**Hand-over after the customer visit: tabletop jewelry chest**

The customer supplies gift shops and wants a small jewelry chest with four drawers, in the style of an old campaign chest. It must look and feel like real furniture. It is a middle-priced gift, so cost matters, but it can't look cheap. Volume is 10,000 a year.

**Use**
- Two drawers take necklaces and bracelets: at least 175 x 95 mm clear inside. Two take rings and earrings: at least 80 x 95 mm. All need 40 mm of height and a soft lining.
- Each drawer holds 200 g of jewelry.
- Owners want to carry a single drawer to the mirror.
- A loaded drawer should open with 1 to 5 N, also when a wide one is pulled at one side with one hand. Below that range it slides open when the chest is carried. It must stay up by itself when drawn 70 mm.
- People jerk at handles: each must bear 30 N straight outward.
- The chest must not tip with one drawer drawn 70 mm and holding 200 g.

**Size and mass**
- The shop's shelf compartments allow 270 mm width, 220 mm height and 150 mm depth, handles included.
- Empty mass at most 1.5 kg, for posting.

**Surroundings**
- Heated bedrooms, dry in winter and damp in summer, about 30 to 60% humidity. No splits and no sticking drawers.
- It stands on polished furniture, so no metal may touch the surface below.

**Looks**
- The shut drawer faces must lie in one plane within 0.5 mm. The customer checked this first on every sample on the shelf.

Nothing else has to fit to it. Materials, processes and suppliers are open.

## Design

**What the brief fixes**

A wide drawer comes to about 0.18 kg, so it weighs 0.38 kg or 3.75 N loaded. The hard cases are that drawer drawn 70 mm and pulled at one side, a 30 N jerk on one handle, and a year of wood movement. I allow 0.7% across the grain, which is 0.9 mm on a case 127 mm deep.

**1. Three rows, not four**

Four full-width rows are the simplest chest. With 40 mm clear in each drawer, plus floors, play, shelves and plinth, they come to about 240 mm, over the 220 allowed. So two small drawers share the top row above two wide ones. Three openings of 54 mm give a height of 200 mm. One drawer height lets one drawer side serve all eight places.

**2. Board thickness against 1.5 kg**

Sides and top are 8 mm mahogany, shelves and divider 6 mm, back and bottom 3 mm plywood. Mass: 1.02 l of mahogany x 0.6, 0.40 l of plywood x 0.65, 0.65 l of cherry and pine x 0.53, and 0.1 kg of lining and metal make 1.3 kg. Using 12 mm for all the solid case boards would add about 0.66 l, or 0.4 kg, and miss the limit.

The shelves sit in dadoes 4 mm deep, half the side's thickness, so drawers bear on wood and not on glue. The dadoes run through to the front, which suits a router but leaves their ends visible on the case's front edges.

**3. A case that moves on a base that doesn't**

Grain runs round the case, so sides, top, shelves and divider swell together in depth. The plywood bottom and the plinth hardly move. Gluing each foot along its whole length would set 0.9 mm of movement against a rigid base and invite a split.

Instead, a tenon 60 mm wide in the middle of each foot is glued into the plinth's rebate: 60 x (4 + 3) = 420 mm² a side. The rest of the foot lies dry, held by two staples about 50 mm from the middle. There the wood shifts 50 x 0.7% = 0.35 mm over the year, which the wires must give. The back stands 0.3 mm clear of the bottom.

The plinth is a U of 12 x 18 mm moulding, open at the rear, where nobody looks. The staple crowns lie in slots, about 0.4 mm above the table.

**4. Drawers that run on wax and stop at the back**

Each drawer has 0.5 mm of play at each side and 1 mm in height. Its 53 mm walls swell about 0.4 mm, so it doesn't bind. It has no opening stop, so that it comes out as a tray. Past half way, the rear top edges bear on the board above and hold it up.

At 70 mm, 54 mm is still inside. The centre of mass lies 66 mm from the drawer's rear, so the case's front edge carries 3.75 x 66/54 = 4.6 N and the rear top edges 0.8 N. Waxed wood, with friction of about 0.2, then needs 0.2 x 5.4 = 1.1 N. A pull at one handle, 54 mm off centre, raises this to 1.1/(1 - 2 x 0.2 x 54/54) = 1.8 N. Bare wood at 0.4 would need about 11 N, so the running faces are waxed.

All four drawers close against the same back panel, which lines up their faces. The fronts stand 1 mm proud of the case. As its depth changes by 0.9 mm, they stay proud all year.

A magnetic catch holds each drawer shut. On friction alone a loaded wide drawer would start at 0.2 x 3.75 = 0.8 N and a small one at about 0.6 N, under the 1 N asked for. An 8 x 2 mm magnet in the drawer's back faces a 10 x 1 mm steel disc in the back panel. Touching, they would hold about 11 N, far over the 5 N limit. So 1 mm of pine is left over the magnet and the disc is sunk 0.2 mm, and wood still stops the drawer. I put the mean field across these 1.2 mm at 0.32 T, which over the magnet's 50.3 mm² gives 0.32² x 50.3/(2 x 1.257) = 2 N. The lining closes the magnet in, as a loose one is dangerous for a child to swallow.

**5. Drawer boxes**

Fronts are 8 mm cherry, sides and backs 5 mm pine, floors 3 mm plywood glued in grooves all round. The front's rebates are 5 mm deep and leave 3 mm of wood over the sides' ends. Linings are 1 mm backed velvet, in plain rectangles that butt at the corners.

**6. Handles that take a jerk**

A swinging bail suits the style and hangs flat. Each one turns in two brass ball posts 30 mm apart. Pull centres lie 54 mm either side of the middle, so the wide drawers' pulls line up with the small drawers'.

At 30 N each end carries 15 N. Taking the support at the very tip, 14.7 mm from the middle:
- Bow's root, 2 mm thick: 15 x (14.7 - 8.1)/0.785 = 126 MPa.
- Middle, 2.7 mm thick: 15 x 14.7/1.93 = 114 MPa.

Cast zinc yields near 200 MPa. A middle of only 2 mm would see 281 MPa, so the bow swells.

Screwed posts would have to stop with their side holes facing each other. Pressed posts go in straight and keep their aim. Their knurled 2.4 mm shanks go into 2.3 mm holes and end 0.5 mm short of the front's inner face. Hold in the wood is estimated at 90 N each.

**7. Corner plates**

Two brass plates, 0.8 mm thick with 26 mm legs, cover nearly all of the top joint's line at the front. The legs are 7.5 mm wide on 8 mm boards, clear of the drawers. Equal legs make one plate fit both corners.

**Making 10,000 a year**
- Sides, top and upper shelf: sawn from planed board, joints routed. All joints lie on one face, so no board is turned over.
- Lower shelf, divider and drawer floors: plain sawn rectangles.
- Back: sawn, with four shallow pockets routed for the catch discs.
- Bottom: sawn, then notched on the router. Notch corners have the cutter's 2.5 mm radius.
- Plinth: one rebated moulding, cut to length and mitred in front. Corners and slots are routed.
- Drawer fronts and backs: sawn, grooved and rebated. Backs are bored for their magnets from the grooved face, with a flat-ended cutter. Fronts are turned over to be rounded and drilled. Drawer sides are only sawn and grooved.
- Linings: die-cut.
- Posts, 120,000: cold-headed from C260 wire, knurled and cross-drilled.
- Bails, 60,000: zinc die castings, brass-plated. Round sections about one flat parting plane release freely.
- Corner plates: pierced and blanked from C260 strip.
- Bought: 1.2 x 10 mm brass escutcheon pins, 1 x 15 mm wire nails, 4.7 x 25 mm staples, 8 x 2 mm neodymium magnets, 10 x 1 mm steel discs.

**Putting it together**
1. Glue the divider between upper shelf and top.
2. Glue the three plinth strips round the bottom.
3. Glue the lower shelf and the top row into one side, then add the other side.
4. Glue the catch discs into the back. Square the case. Glue the back in and drive eight nails into the shelves.
5. Glue only the tenons into the base, then staple from below.
6. Glue a magnet into each drawer's back, then glue each drawer round its floor.
7. Sand and lacquer the case and the fronts. Pin on the corner plates.
8. Hold each bail between its posts and press both posts in together.
9. Glue in the linings, which cover the post holes and the magnets. Wax the running faces and slide the drawers in.

**Against the brief**
- Size: met. 240 x 200 x 133 mm with bails hanging, 140 mm deep with them raised.
- Mass: met, about 1.3 kg by calculation.
- Room inside: met. 197 x 110 and 89 x 110 mm, 45 mm to the rim, lined.
- 200 g a drawer: met. As a strip spanning 112 mm, a wide floor sees 2 x 112/4/298 = 0.2 MPa, where plywood bears 10 MPa or more.
- Drawer carried to the mirror: met, all four come out.
- Opening force: met on paper. With the catch's hold of 2 N, a loaded wide drawer starts at 2.8 N, or 2.8/(1 - 2 x 0.2 x 54/124) = 3.4 N by one handle, and a small one at 2.6 N. Any hold from 1 - 0.6 = 0.4 N to 5 x 0.826 - 0.8 = 3.3 N keeps the start within 1 to 5 N; the hold is to be measured on samples. Once clear of the magnet, a drawer runs on friction alone, at 0.6 to 0.8 N at first; the lower limit is there to keep shut drawers shut, which the catch does. The 5 N limit is met on paper up to 70 mm: by one handle the pull is highest at the start, at those 3.4 N, and 1.8 N at 70 mm. Past about 88 mm a wide drawer needs both handles to stay under it. The lowest drawer runs out over the plinth's front strip, which is lacquered and not waxed, so its force is to be tested.
- Stays up at 70 mm: met. 54 mm is still inside, and the board above holds the rear top edges down with 0.8 N.
- 30 N on a handle: met for the bail on paper. The posts' hold is to be tested.
- Tipping: met. The rest of the chest holds it down with about 0.7 N m, against 3.75 N x 11 mm = 0.04 N m.
- Faces within 0.5 mm: in one plane by design; to be tested on a batch.
- Humidity: to be tested through a dry and damp cycle.
- No metal on the table: met, by about 0.4 mm.
- Cost: not costed. It needs a target price from the customer and suppliers' quotes before release.

**Hazard addressed**
- With no catch, drawers can slide out once the chest tilts about 11 degrees. The 2 N catch adds parts but leaves the tray free to come out; even without friction it holds a loaded wide drawer to 30 degrees, where that pulls with 3.75 x 0.5 = 1.9 N. The 2 N is an estimate; if samples hold less than 1.9 N, the skin over the magnet must be thinner.

**Still open with the customer**
- With all four drawers loaded and drawn past about 95 mm, the chest tips; the brief asks for one drawer at 70 mm. Stops would be worse: with the other drawers empty, a pull of 0.7/0.165 = 4.2 N on a stopped top drawer, 165 mm up, can tip the chest. The customer has yet to say whether owners must be kept from drawing several drawers that far at once; if so, the chest needs an interlock.
- A wide drawer pulled at its extreme edge wedges when less than 0.2 x 209 = 42 mm is inside, at about 82 mm of travel. By one handle it passes 5 N at about 88 mm. I must ask how far beyond 70 mm the one-handed limit holds; if past 88 mm, the wide drawers' sides and their edges need a facing slicker than wax, which at a friction of 0.1 would serve to about 104 mm.

design.py (build123d, millimetres) builds the pieces and their assembly, and ends with product, the parts list, where each made piece names the folder of its shop programs. Its other words: bodies: what moves as one, the first standing still; joins: how the copies of a body hold; joints: a tree, each at 0 in the pose drawn; stops: copies that meet at the end of a range; order: each copy with the way it comes from, and how far; show: about six seconds of the product at work; carries: the load of its use; yearly: how many are made in a year; spec: the ratings, loads, sizes and flows of such a product.

FILE: design.py
"""Four-drawer jewelry chest, lying on its back: x is its width, y its height, z its depth."""

from math import asin, atan, degrees

from build123d import *


# Plinth
WIDTH, DEPTH = 240, 128
STRIP_W, STRIP_H = 12, 18
SHOULDER_R, FOOT_R, CORNER_R = 1.5, 0.5, 2  # upper edge, lower edges, front corners
STAPLE_X, STAPLE_Z = 112, (13, 111)  # in one line on each strip
STAPLE_CROWN, STAPLE_WIRE, STAPLE_THICK = 4.7, 0.9, 0.7  # type 97
STAPLE_LEG, STAPLE_LEAN, STAPLE_SUNK = 25, 7, 0.5  # driven at a slant, to end in the middle of the case side
SLOT_L, SLOT_W, SLOT_DEEP = 5.5, 1, 1  # the crowns lie sunk in slots, which are routed

# Case: glued up bare, sanded flush, its edges broken 0.3, and lacquered whole; they are drawn sharp
CASE_W, CASE_D = 226, 127
BOARD_T, BOTTOM_T = 8, 3
SHELF_T = 6  # also the divider's
BACK_T = 3
ROW_H, ROWS = 54, 3
JOINT = 4  # depth of the sides' rebates and dadoes, which run through to the front edge
DIVIDER_JOINT = 2  # depth of the divider's dadoes
FIT = 0.2  # glue room in a dado or groove
SAW_ROOM = 0.3  # at each cut edge of a plywood panel that is let in
TENON_W, CUTTER_R = 60, 2.5  # a stub tenon in the middle of each side's foot
REAR_SET = 1  # the bottom ends short of the back's outer face
PRICK_X, PRICK_Z, PRICK_D, PRICK_DEEP = 46, 39, 1.2, 1  # two pinholes in the underside
BRAD_D, BRAD_L, BRAD_HEAD, BRAD_X = 1, 15, 2, (-90, -30, 30, 90)
ROW_PITCH = ROW_H + SHELF_T
CASE_H = BOTTOM_T + ROWS * ROW_PITCH - SHELF_T + BOARD_T
FOOT_Y = STRIP_H - BOTTOM_T  # the floor of the plinth's rebate, which takes the bottom and the tenons
LEDGE = STRIP_W - (WIDTH - CASE_W) / 2  # that rebate's width
HEIGHT = FOOT_Y + CASE_H
INNER_W, INNER_D = CASE_W - 2 * BOARD_T, CASE_D - BACK_T
PANEL_W = INNER_W + 2 * JOINT
BOTTOM_W, BOTTOM_D = CASE_W - 2 * SAW_ROOM, DEPTH - STRIP_W + LEDGE - REAR_SET
NOTCH_X, NOTCH_L = PANEL_W / 2 - FIT, TENON_W + 4 * CUTTER_R  # in the bottom, round each tenon
BACK_W, BACK_H = PANEL_W - 2 * SAW_ROOM, CASE_H - BOTTOM_T - BOARD_T + JOINT - 2 * SAW_ROOM
BACK_Y = STRIP_H + SAW_ROOM + BACK_H / 2  # the back's centre
DIVIDER_H = ROW_H + 2 * DIVIDER_JOINT
SHELF_AT = [BOTTOM_T + k * ROW_PITCH - SHELF_T / 2 for k in (1, 2)]  # centres, from the foot of the case
ROW_Y = [STRIP_H + ROW_H / 2 + k * ROW_PITCH for k in range(ROWS)]

# Drawers
PLAY, PROUD, FRONT_R = 0.5, 1, 1  # gap all round; how far the fronts stand out; their rounded edges
FRONT_T, WALL_T, FLOOR_T, LINING_T = 8, 5, 3, 1
FRONT_REBATE, GROOVE, GROOVE_LIP = 5, 2.5, 4
LINING_DROP = 1  # below the drawer's rim
DRAWER_H, DRAWER_D = ROW_H - 2 * PLAY, INNER_D + PROUD
WIDE_W, SMALL_W = INNER_W - 2 * PLAY, (INNER_W - SHELF_T) / 2 - 2 * PLAY
FACE_Z = CASE_D + PROUD
WALL_L = DRAWER_D - (FRONT_T - FRONT_REBATE) - (WALL_T - GROOVE)
ROOM_D = DRAWER_D - FRONT_T - WALL_T
GROOVE_W = FLOOR_T + FIT
GROOVE_Y = -DRAWER_H / 2 + GROOVE_LIP + GROOVE_W / 2
FLOOR_Y = GROOVE_Y + FLOOR_T / 2  # upper face of a drawer's bottom
LINING_H = DRAWER_H / 2 - FLOOR_Y - LINING_T - LINING_DROP
LINING_Y = FLOOR_Y + LINING_T + LINING_H / 2

# Catches: a magnet in each drawer's back faces a steel disc in the case's back
MAGNET_D, MAGNET_T, MAGNET_SKIN = 8, 2, 1  # let in from inside the drawer, behind a skin of wood
DISC_D, DISC_T, DISC_SUNK = 10, 1, 0.2  # sunk, so that wood stops the drawers

# Pulls
PULL_X, POST_PITCH = (INNER_W + SHELF_T) / 4, 30  # centred on the small drawers
BALL_D, BALL_Z = 5.6, 2.4
SHANK_D, SHANK_L, SHANK_HOLE = 2.4, 7.5, 2.3  # pressed into the front
LEAD_D, LEAD_L = 1.8, 0.8  # the shank's pointed end
KNURL_FROM, KNURL_TO = 0.6, 6.6  # a diamond knurl, rolled up to 2.7, bites the wood against pull and turning; drawn plain
EYE_D, END_PLAY = 2.3, 0.3
BAIL_END_D, BAIL_MID_D = 2, 2.7
BAIL_SPAN, BAIL_DROP, BAIL_KNEE_R = 22, 8, 3
BAIL_REST = -degrees(asin((BALL_Z - BAIL_MID_D / 2) / BAIL_DROP))  # angle out of the drawer's plane at which a bail meets the face

# Corner plates
PLATE_LEG, PLATE_W, PLATE_T, PLATE_R = 26, 7.5, 0.8, 0.5
PIN_AT, PIN_HOLE = 21, 1.4
PIN_D, PIN_L, PIN_HEAD, PIN_HEAD_H = 1.2, 10, 2.4, 0.6
PLATE_OUTLINE = [(0, 0), (PLATE_LEG, 0), (PLATE_LEG, PLATE_W), (PLATE_W, PLATE_W), (PLATE_W, PLATE_LEG), (0, PLATE_LEG)]
PLATE_HOLES = [(PIN_AT, PLATE_W / 2), (PLATE_W / 2, PIN_AT)]

ON_BED = (Align.CENTER, Align.CENTER, Align.MIN)
SUNK = (Align.CENTER, Align.CENTER, Align.MAX)


def make_side(hand):
    """Inner face up, the end of the foot's tenon at x = 0; the back edge lies toward y * hand."""
    with BuildPart() as side:
        with BuildSketch() as outline:
            with Locations((BOTTOM_T, 0)):
                Rectangle(CASE_H - BOTTOM_T, CASE_D, align=(Align.MIN, Align.CENTER))
            Rectangle(BOTTOM_T, TENON_W, align=(Align.MIN, Align.CENTER))
            fillet(outline.vertices().group_by(Axis.X)[1].sort_by(Axis.Y)[1:3], CUTTER_R)
        extrude(amount=BOARD_T)
        with BuildSketch(Plane.XY.offset(BOARD_T)):
            with Locations((BOTTOM_T / 2, 0)):
                Rectangle(BOTTOM_T, CASE_D)
            with Locations(*[(x, 0) for x in SHELF_AT]):
                Rectangle(SHELF_T + FIT, CASE_D)
            with Locations((CASE_H - BOARD_T / 2, 0)):
                Rectangle(BOARD_T, CASE_D)
            with Locations((CASE_H / 2, hand * INNER_D / 2)):
                Rectangle(CASE_H, BACK_T)
        extrude(amount=-JOINT, mode=Mode.SUBTRACT)
    return side.part


def make_left_side():
    return make_side(-1)


def make_right_side():
    return make_side(1)


def make_top():
    """Inner face up, with the divider's dado and the back's rebate."""
    with BuildPart() as top:
        Box(PANEL_W, CASE_D, BOARD_T, align=ON_BED)
        with Locations((0, 0, BOARD_T)):
            Box(SHELF_T + FIT, CASE_D, DIVIDER_JOINT, align=SUNK, mode=Mode.SUBTRACT)
        with Locations((0, -INNER_D / 2, BOARD_T)):
            Box(PANEL_W, BACK_T, JOINT, align=SUNK, mode=Mode.SUBTRACT)
    return top.part


def make_bottom():
    """Underside up, y from the back of the chest: notched for the sides' tenons, with its two pricks."""
    with BuildPart() as bottom:
        with BuildSketch():
            with Locations((0, REAR_SET + BOTTOM_D / 2)):
                Rectangle(BOTTOM_W, BOTTOM_D)
            with Locations((0, CASE_D / 2)), GridLocations(2 * NOTCH_X + BOARD_T, 0, 2, 1):
                RectangleRounded(BOARD_T, NOTCH_L, CUTTER_R, mode=Mode.SUBTRACT)
        extrude(amount=BOTTOM_T)
        with Locations(*[(x, PRICK_Z, BOTTOM_T) for x in (-PRICK_X, PRICK_X)]):
            Hole(PRICK_D / 2, PRICK_DEEP)
    return bottom.part


def make_lower_shelf():
    with BuildPart() as shelf:
        Box(PANEL_W, INNER_D, SHELF_T, align=ON_BED)
    return shelf.part


def make_upper_shelf():
    with BuildPart() as shelf:
        add(make_lower_shelf())
        with Locations((0, 0, SHELF_T)):
            Box(SHELF_T + FIT, INNER_D, DIVIDER_JOINT, align=SUNK, mode=Mode.SUBTRACT)
    return shelf.part


def make_divider():
    with BuildPart() as divider:
        Box(DIVIDER_H, INNER_D, SHELF_T, align=ON_BED)
    return divider.part


def make_back():
    """Inner face up, with the catch discs' pockets."""
    with BuildPart() as back:
        Box(BACK_W, BACK_H, BACK_T, align=ON_BED)
        with Locations(*[(x, y - BACK_Y, BACK_T) for x, y, _ in DRAWERS]):
            Hole((DISC_D + FIT) / 2, DISC_T + DISC_SUNK)
    return back.part


def strip_section():
    """The plinth's moulding, underside up, its outer face at x = 0."""
    with BuildSketch() as section:
        Rectangle(STRIP_W, STRIP_H, align=(Align.MAX, Align.MIN))
        fillet(section.vertices().group_by(Axis.Y)[-1], FOOT_R)
        fillet(section.vertices().group_by(Axis.Y)[0].sort_by(Axis.X)[-1], SHOULDER_R)
        with Locations((-STRIP_W, 0)):
            Rectangle(LEDGE, BOTTOM_T, align=Align.MIN, mode=Mode.SUBTRACT)
    return section.sketch


def make_strip(length, mitres, slots=()):
    """A plinth strip along x, underside up, its outer face at y = 0; mitres: 1 or 0 for each end."""
    with BuildPart() as strip:
        with BuildSketch(Plane.YZ):
            add(strip_section())
        extrude(amount=length)
        with BuildSketch() as plan:
            Rectangle(length, STRIP_W, align=(Align.MIN, Align.MAX))
            corners = plan.vertices().group_by(Axis.Y)[-1].sort_by(Axis.X)
            fillet([corner for corner, mitre in zip(corners, mitres) if mitre], CORNER_R)
            Polygon((mitres[0] * STRIP_W, -STRIP_W), (length - mitres[1] * STRIP_W, -STRIP_W), (length, 0), (0, 0), align=None, mode=Mode.INTERSECT)
        extrude(amount=STRIP_H, mode=Mode.INTERSECT)
        for x in slots:
            with BuildSketch(Plane.XY.offset(STRIP_H)), Locations((x, STAPLE_X - WIDTH / 2)):
                SlotOverall(SLOT_L, SLOT_W)
            extrude(amount=-SLOT_DEEP, mode=Mode.SUBTRACT)
    return strip.part


def make_plinth_front():
    return make_strip(WIDTH, (1, 1))


def make_left_plinth_side():
    return make_strip(DEPTH, (0, 1), STAPLE_Z)


def make_right_plinth_side():
    return make_strip(DEPTH, (1, 0), [DEPTH - z for z in STAPLE_Z])


def post_places(pulls):
    return [x + side * POST_PITCH / 2 for x in pulls for side in (-1, 1)]


def make_drawer_end(width, thick, rebate, pulls=()):
    """A front or back, inner face up: grooved for the bottom, rebated for the sides; a front is rounded, and drilled for its pulls; a back is bored for its magnet."""
    with BuildPart() as end:
        Box(width, DRAWER_H, thick, align=ON_BED)
        if pulls:
            fillet(end.edges().group_by(Axis.Z)[0], FRONT_R)
            with Locations(*[(x, 0, thick) for x in post_places(pulls)]):
                Hole(SHANK_HOLE / 2)
        else:
            with Locations((0, 0, thick)):
                Hole((MAGNET_D + FIT) / 2, thick - MAGNET_SKIN)
        with Locations((0, GROOVE_Y, thick)):
            Box(width, GROOVE_W, GROOVE, align=SUNK, mode=Mode.SUBTRACT)
        with Locations((0, 0, thick)), GridLocations(width - WALL_T, 0, 2, 1):
            Box(WALL_T, DRAWER_H, rebate, align=SUNK, mode=Mode.SUBTRACT)
    return end.part


def make_wide_front():
    return make_drawer_end(WIDE_W, FRONT_T, FRONT_REBATE, (-PULL_X, PULL_X))


def make_small_front():
    return make_drawer_end(SMALL_W, FRONT_T, FRONT_REBATE, (0,))


def make_wide_drawer_back():
    return make_drawer_end(WIDE_W, WALL_T, GROOVE)


def make_small_drawer_back():
    return make_drawer_end(SMALL_W, WALL_T, GROOVE)


def make_drawer_side():
    with BuildPart() as wall:
        Box(WALL_L, DRAWER_H, WALL_T, align=ON_BED)
        with Locations((0, GROOVE_Y, WALL_T)):
            Box(WALL_L, GROOVE_W, GROOVE, align=SUNK, mode=Mode.SUBTRACT)
    return wall.part


def room(width):
    """Inside width and depth of a drawer."""
    return width - 2 * WALL_T, ROOM_D


def make_drawer_bottom(width):
    with BuildPart() as floor:
        Box(*[size + 2 * (GROOVE - SAW_ROOM) for size in room(width)], FLOOR_T, align=ON_BED)
    return floor.part


def make_wide_drawer_bottom():
    return make_drawer_bottom(WIDE_W)


def make_small_drawer_bottom():
    return make_drawer_bottom(SMALL_W)


def make_lining(length, width):
    """A panel of backed velvet; it is soft, and butts tight against its neighbours."""
    with BuildPart() as lining:
        Box(length, width, LINING_T, align=ON_BED)
    return lining.part


def make_wide_floor_lining():
    return make_lining(*room(WIDE_W))


def make_small_floor_lining():
    return make_lining(*room(SMALL_W))


def make_wide_wall_lining():
    return make_lining(WIDE_W - 2 * WALL_T, LINING_H)


def make_small_wall_lining():
    return make_lining(SMALL_W - 2 * WALL_T, LINING_H)


def make_side_lining():
    return make_lining(ROOM_D - 2 * LINING_T, LINING_H)


def make_post():
    """Seat at z = 0, shank below it, the bail's eye toward +x."""
    with BuildPart() as post:
        with Locations((0, 0, BALL_Z)):
            Sphere(BALL_D / 2)
        split(bisect_by=Plane.XY)
        Cylinder(SHANK_D / 2, SHANK_L - LEAD_L, align=SUNK)
        with Locations((0, 0, -SHANK_L)):
            Cone(LEAD_D / 2, SHANK_D / 2, LEAD_L, align=ON_BED)
        with BuildSketch(Plane.YZ):
            with Locations((0, BALL_Z)):
                Circle(EYE_D / 2)
        extrude(amount=BALL_D, mode=Mode.SUBTRACT)
    return post.part


def make_bail():
    """Pivots on the x axis, the bow toward -y and swelling to its middle."""
    tip, knee = POST_PITCH / 2 - END_PLAY, BAIL_SPAN / 2
    turn = 2 * degrees(atan(BAIL_DROP / knee))
    with BuildPart() as bail:
        with BuildLine():
            end = Line((-tip, 0), (-knee, 0))
            bend = JernArc(end @ 1, end % 1, BAIL_KNEE_R, -turn)
            bow = TangentArc(bend @ 1, (-(bend @ 1).X, (bend @ 1).Y), tangent=bend % 1)
        with BuildSketch(Plane(end @ 0, z_dir=end % 0)):
            Circle(BAIL_END_D / 2)
        sweep(path=Wire([end.edge(), bend.edge()]))
        mirror(about=Plane.YZ)
        for at, d in ((0, BAIL_END_D), (0.5, BAIL_MID_D), (1, BAIL_END_D)):
            with BuildSketch(Plane(bow @ at, x_dir=(0, 0, 1), z_dir=bow % at)):
                Circle(d / 2)
        sweep(path=bow, multisection=True)
    return bail.part


def make_corner_plate():
    with BuildPart() as plate:
        with BuildSketch() as outline:
            Polygon(*PLATE_OUTLINE, align=None)
            fillet(outline.vertices(), PLATE_R)
            with Locations(*PLATE_HOLES):
                Circle(PIN_HOLE / 2, mode=Mode.SUBTRACT)
        extrude(amount=PLATE_T)
    return plate.part


def make_pin():
    with BuildPart() as pin:
        with BuildSketch(Plane.XZ):
            with BuildLine():
                Polyline((0, PIN_HEAD_H), (0, -PIN_L), (PIN_D / 2, PIN_D - PIN_L), (PIN_D / 2, 0), (PIN_HEAD / 2, 0))
                TangentArc((0, PIN_HEAD_H), (PIN_HEAD / 2, 0), tangent=(1, 0))
            make_face()
        revolve()
    return pin.part


def make_brad():
    with BuildPart() as brad:
        Cylinder(BRAD_D / 2, BRAD_L, align=SUNK)
        Cone(BRAD_D / 2, BRAD_HEAD / 2, BRAD_D / 2, align=SUNK)
    return brad.part


def make_staple():
    with BuildPart() as staple:
        Box(STAPLE_CROWN, STAPLE_WIRE, STAPLE_THICK, align=SUNK)
        with GridLocations(STAPLE_CROWN - STAPLE_THICK, 0, 2, 1):
            Box(STAPLE_THICK, STAPLE_WIRE, STAPLE_LEG, align=SUNK)
    return staple.part


def make_magnet():
    with BuildPart() as magnet:
        Cylinder(MAGNET_D / 2, MAGNET_T, align=ON_BED)
    return magnet.part


def make_catch_disc():
    with BuildPart() as disc:
        Cylinder(DISC_D / 2, DISC_T, align=ON_BED)
    return disc.part


X, Y, Z = Vector(1, 0, 0), Vector(0, 1, 0), Vector(0, 0, 1)


def place(x, y, z, along, up):
    return Plane((x, y, z), x_dir=along, z_dir=up).location


# Drawers 1 to 4, from the plinth up: centre and width
DRAWERS = [(0, ROW_Y[0], WIDE_W), (0, ROW_Y[1], WIDE_W), (-PULL_X, ROW_Y[2], SMALL_W), (PULL_X, ROW_Y[2], SMALL_W)]
WIDE, SMALL = DRAWERS[:2], DRAWERS[2:]
PULLS = [(-PULL_X, ROW_Y[0], 1, 52), (PULL_X, ROW_Y[0], 1, BAIL_REST), (-PULL_X, ROW_Y[1], 2, BAIL_REST),
         (PULL_X, ROW_Y[1], 2, BAIL_REST), (-PULL_X, ROW_Y[2], 3, 14), (PULL_X, ROW_Y[2], 4, BAIL_REST)]
POSTS = [(x + side * POST_PITCH / 2, y, side) for x, y, _, _ in PULLS for side in (-1, 1)]
ROOM_Z, WALL_Z = BACK_T + WALL_T + ROOM_D / 2, BACK_T + WALL_T - GROOVE + WALL_L / 2
CORNERS = [place(-CASE_W / 2, HEIGHT, CASE_D, -Y, Z), place(CASE_W / 2, HEIGHT, CASE_D, -X, Z)]
BRADS = [(x, FOOT_Y + y) for y in SHELF_AT for x in BRAD_X]
STAPLE_WAYS = {side: (-Y).rotate(Axis.Z, side * STAPLE_LEAN) for side in (-1, 1)}  # from the points to the crown

if __name__ == "__main__":
    wall, post, bail = make_drawer_side(), make_post(), make_bail()
    assembly = Compound(children=[
        place(-CASE_W / 2, FOOT_Y, CASE_D / 2, Y, X) * make_left_side(),  # Left side-1
        place(CASE_W / 2, FOOT_Y, CASE_D / 2, Y, -X) * make_right_side(),  # Right side-1
        place(0, HEIGHT, CASE_D / 2, X, -Y) * make_top(),  # Top-1
        place(0, STRIP_H, 0, X, -Y) * make_bottom(),  # Bottom-1
        place(0, FOOT_Y + SHELF_AT[0] - SHELF_T / 2, BACK_T + INNER_D / 2, X, Y) * make_lower_shelf(),  # Lower shelf-1
        place(0, FOOT_Y + SHELF_AT[1] - SHELF_T / 2, BACK_T + INNER_D / 2, X, Y) * make_upper_shelf(),  # Upper shelf-1
        place(-SHELF_T / 2, ROW_Y[2], BACK_T + INNER_D / 2, Y, X) * make_divider(),  # Divider-1
        Pos(0, BACK_Y, 0) * make_back(),  # Back-1
        *[Pos(x, y, BACK_T - DISC_SUNK - DISC_T) * make_catch_disc() for x, y, _ in DRAWERS],  # Catch disc
        *[place(x, y, 0, X, -Z) * make_brad() for x, y in BRADS],  # Brad
        place(-WIDTH / 2, STRIP_H, DEPTH, X, -Y) * make_plinth_front(),  # Plinth front-1
        place(-WIDTH / 2, STRIP_H, 0, Z, -Y) * make_left_plinth_side(),  # Left plinth side-1
        place(WIDTH / 2, STRIP_H, DEPTH, -Z, -Y) * make_right_plinth_side(),  # Right plinth side-1
        *[place(s * STAPLE_X, STAPLE_SUNK, z, Z, way) * make_staple() for s, way in STAPLE_WAYS.items() for z in STAPLE_Z],  # Staple
        *[corner * make_corner_plate() for corner in CORNERS],  # Corner plate
        *[corner * Pos(x, y, PLATE_T) * make_pin() for corner in CORNERS for x, y in PLATE_HOLES],  # Pin
        *[place(x, y, FACE_Z, -X, -Z) * make_wide_front() for x, y, _ in WIDE],  # Wide front
        *[place(x, y, FACE_Z, -X, -Z) * make_small_front() for x, y, _ in SMALL],  # Small front
        *[Pos(x, y, BACK_T) * make_wide_drawer_back() for x, y, _ in WIDE],  # Wide drawer back
        *[Pos(x, y, BACK_T) * make_small_drawer_back() for x, y, _ in SMALL],  # Small drawer back
        *[Pos(x, y, BACK_T + MAGNET_SKIN) * make_magnet() for x, y, _ in DRAWERS],  # Magnet
        *[place(x + s * w / 2, y, WALL_Z, s * Z, -s * X) * wall for x, y, w in DRAWERS for s in (-1, 1)],  # Drawer side
        *[place(x, y + FLOOR_Y - FLOOR_T, ROOM_Z, X, Y) * make_wide_drawer_bottom() for x, y, _ in WIDE],  # Wide drawer bottom

        *[place(x, y + FLOOR_Y - FLOOR_T, ROOM_Z, X, Y) * make_small_drawer_bottom() for x, y, _ in SMALL],  # Small drawer bottom
        *[place(x, y + FLOOR_Y, ROOM_Z, X, Y) * make_wide_floor_lining() for x, y, _ in WIDE],  # Wide floor lining
        *[place(x, y + FLOOR_Y, ROOM_Z, X, Y) * make_small_floor_lining() for x, y, _ in SMALL],  # Small floor lining
        *[place(x, y + LINING_Y, ROOM_Z - s * ROOM_D / 2, X, s * Z) * make_wide_wall_lining() for x, y, _ in WIDE for s in (-1, 1)],  # Wide wall lining
        *[place(x, y + LINING_Y, ROOM_Z - s * ROOM_D / 2, X, s * Z) * make_small_wall_lining() for x, y, _ in SMALL for s in (-1, 1)],  # Small wall lining
        *[place(x + s * (w / 2 - WALL_T), y + LINING_Y, ROOM_Z, Z, -s * X) * make_side_lining() for x, y, w in DRAWERS for s in (-1, 1)],  # Side lining
        *[place(x, y, FACE_Z, -side * X, Z) * post for x, y, side in POSTS],  # Post
        *[Pos(x, y, FACE_Z + BALL_Z) * Rot(-angle, 0, 0) * bail for x, y, _, angle in PULLS],  # Bail
    ])


def made(material, finish, *names):
    return {name: {"folder": name.lower().replace(" ", "_"), "material": material, "finish": finish} for name in names}


def copies(name, numbers):
    return [f"{name}-{n}" for n in numbers]


def pair(name, n):
    return copies(name, (2 * n - 1, 2 * n))


def put(names, way, travel):
    return {"put": names, "from": list(way), "travel": travel}


def glue(name, *others):
    return [[name, other, "glue"] for other in others]


SIDES, SHELVES = ["Left side-1", "Right side-1"], ["Lower shelf-1", "Upper shelf-1"]
PANELS, STRIPS = [*SHELVES, "Top-1"], ["Left plinth side-1", "Right plinth side-1"]
DISCS = copies("Catch disc", range(1, len(DRAWERS) + 1))
bodies, joints, stops = {"case": []}, [], []
# The case swells in depth and the base doesn't: only the tenons are glued to it; the feet beside them lie dry, and the back stands clear
joins = [
    *glue(SIDES[0], *PANELS, STRIPS[0]), *glue(SIDES[1], *PANELS, STRIPS[1]), *glue("Divider-1", "Upper shelf-1", "Top-1"),
    *glue("Back-1", *SIDES, *PANELS, *DISCS), *glue("Bottom-1", "Plinth front-1", *STRIPS), *glue("Plinth front-1", *STRIPS),
]

order = [
    {"group": "top row", "steps": [{"put": ["Upper shelf-1"]}, put(["Divider-1"], Y, 20), put(["Top-1"], Y, 20)]},
    {"group": "base", "steps": [{"put": ["Bottom-1"]}, put(["Plinth front-1"], -Y, 20), put(STRIPS, -Y, 20)]},
    {"group": "rear panel", "steps": [{"put": ["Back-1"]}, put(DISCS, Z, 10)]},
    {"put": SIDES[:1]}, put(["Lower shelf-1"], X, 20), put(["@top row"], X, 20), put(SIDES[1:], X, 20),
    put(["@rear panel"], -Z, 20), put(copies("Brad", range(1, len(BRADS) + 1)), -Z, 20),
    put(["@base"], -Y, 20), *[put(pair("Staple", n), way, 30) for n, way in enumerate(STAPLE_WAYS.values(), 1)],
    put(copies("Corner plate", (1, 2)), Z, 20), put(copies("Pin", (1, 2, 3, 4)), Z, 20),
]

for n, (x, y, width) in enumerate(DRAWERS, 1):
    drawer, size, k = f"drawer {n}", "Wide" if width == WIDE_W else "Small", 2 - n % 2
    front, back, floor, lining = (f"{size} {piece}-{k}" for piece in ("front", "drawer back", "drawer bottom", "floor lining"))
    walls, side_linings, wall_linings = pair("Drawer side", n), pair("Side lining", n), pair(f"{size} wall lining", k)
    linings = [lining, *wall_linings, *side_linings]
    magnet = f"Magnet-{n}"
    bodies[drawer] = [front, back, magnet, floor, *walls, *linings]
    joins += [*glue(front, *walls), *glue(back, magnet, *walls), *glue(floor, front, back, *walls)]
    joins += [[velvet, wood, "glue"] for velvet, wood in zip(linings, [floor, front, back, *walls])]
    joints.append({"name": drawer, "type": "slide", "on": "case", "moves": drawer, "at": [x, y, FACE_Z], "axis": list(Z),
                   "range": [0, INNER_D], "comes_out": True})
    stops.append({"joint": drawer, "at": 0, "between": [back, "Back-1"]})
    order.append({"group": f"drawer back {n}", "steps": [{"put": [back]}, put([magnet], Z, 10)]})
    steps = [{"put": [front]}, put([floor], -Z, 20), put(walls[:1], -X, 20), put(walls[1:], X, 20), put([f"@drawer back {n}"], -Z, 20)]
    for p, (pull_x, _, owner, angle) in enumerate(PULLS, 1):
        if owner == n:
            pull, swing = f"bail {p}", [BAIL_REST - angle, 180 - BAIL_REST - angle]
            posts = pair("Post", p)
            bodies[drawer] += posts
            joins += [[post, front, "press"] for post in posts]
            bodies[pull] = [f"Bail-{p}"]
            joints.append({"name": pull, "type": "hinge", "on": drawer, "moves": pull, "at": [pull_x, y, FACE_Z + BALL_Z], "axis": list(-X),
                           "range": swing, "holds_by": "hand" if angle == BAIL_REST else "posed"})
            stops += [{"joint": pull, "at": end, "between": [f"Bail-{p}", front]} for end in swing]
            order.append({"group": f"pull {p}", "steps": [{"put": bodies[pull]}, put(posts[:1], -X, 10), put(posts[1:], X, 10)]})
            steps.append(put([f"@pull {p}"], Z, 20))
    steps += [put(velvet, Y, ROW_H) for velvet in ([lining], wall_linings, side_linings)]
    order += [{"group": drawer, "steps": steps}, put([f"@{drawer}"], Z, DEPTH)]

LIFT = 90 - BAIL_REST  # from hanging to square with the drawer front

product = {
    "name": "Four-drawer jewelry chest",
    "yearly": 10000,
    "pieces": {
        **made("mahogany", "mahogany", "Left side", "Right side", "Top", "Lower shelf", "Upper shelf", "Divider"),
        **made("mahogany", "mahogany", "Plinth front", "Left plinth side", "Right plinth side"),
        **made("plywood", "mahogany", "Bottom", "Back"),  # mahogany-faced
        **made("cherry", "cherry", "Wide front", "Small front"),
        **made("pine", "waxed pine", "Drawer side", "Wide drawer back", "Small drawer back"),
        **made("plywood", "plywood", "Wide drawer bottom", "Small drawer bottom"),
        **made("fabric", "#8c1020 fabric", "Wide floor lining", "Small floor lining", "Wide wall lining", "Small wall lining", "Side lining"),  # velvet on paper
        **made("zinc", "brass", "Bail"),  # a brass-plated die casting
        **made("brass C260", "brass", "Post", "Corner plate"),
        "Pin": {"bought": "brass escutcheon pin (round-head nail) 1.2 x 10", "material": "brass C260", "finish": "brass"},
        "Brad": {"bought": "wire nail 1 x 15", "material": "mild steel S235", "finish": "steel"},  # hard-drawn wire
        "Staple": {"bought": "staple type 97, 4.7 x 25", "material": "mild steel S235", "finish": "blackened steel"},
        "Magnet": {"bought": "neodymium disc magnet 8 x 2, N35, nickel-plated", "material": "mild steel S235", "finish": "steel"},  # weighed as steel, which is close
        "Catch disc": {"bought": "steel disc 10 x 1, zinc-plated", "material": "mild steel S235", "finish": "steel"},
    },
    "bodies": bodies,
    "joins": joins,
    "joints": joints,
    "stops": stops,
    "order": order,
    "show": [
        {"move": {"bail 1": 90 - PULLS[0][3], "bail 2": LIFT, "bail 6": LIFT}, "seconds": 0.7},
        {"move": {"drawer 1": 45, "drawer 4": 90}, "seconds": 1.3},
        {"move": {"bail 3": LIFT, "bail 4": LIFT, "bail 5": 90 - PULLS[4][3]}, "seconds": 0.6},
        {"move": {"drawer 2": 75, "drawer 3": 90}, "seconds": 1.3},
        {"move": {f"drawer {n}": 0 for n in (1, 2, 3, 4)}, "seconds": 1.4},
        {"move": {f"bail {p}": 0 for p in range(1, len(PULLS) + 1)}, "seconds": 0.7},
    ],
    # Jewelry weighs toward the plinth, on which the chest stands in use
    "carries": [{"on": [f"{size} drawer bottom-{k}"], "newtons": 2, "way": list(-Y)} for size in ("Wide", "Small") for k in (1, 2)],
    "spec": {"size": [WIDTH, HEIGHT, None], "loads": [{"on": f"Bail-{p}", "newtons": 30, "way": list(Z)} for p in (1, 5)]},
}
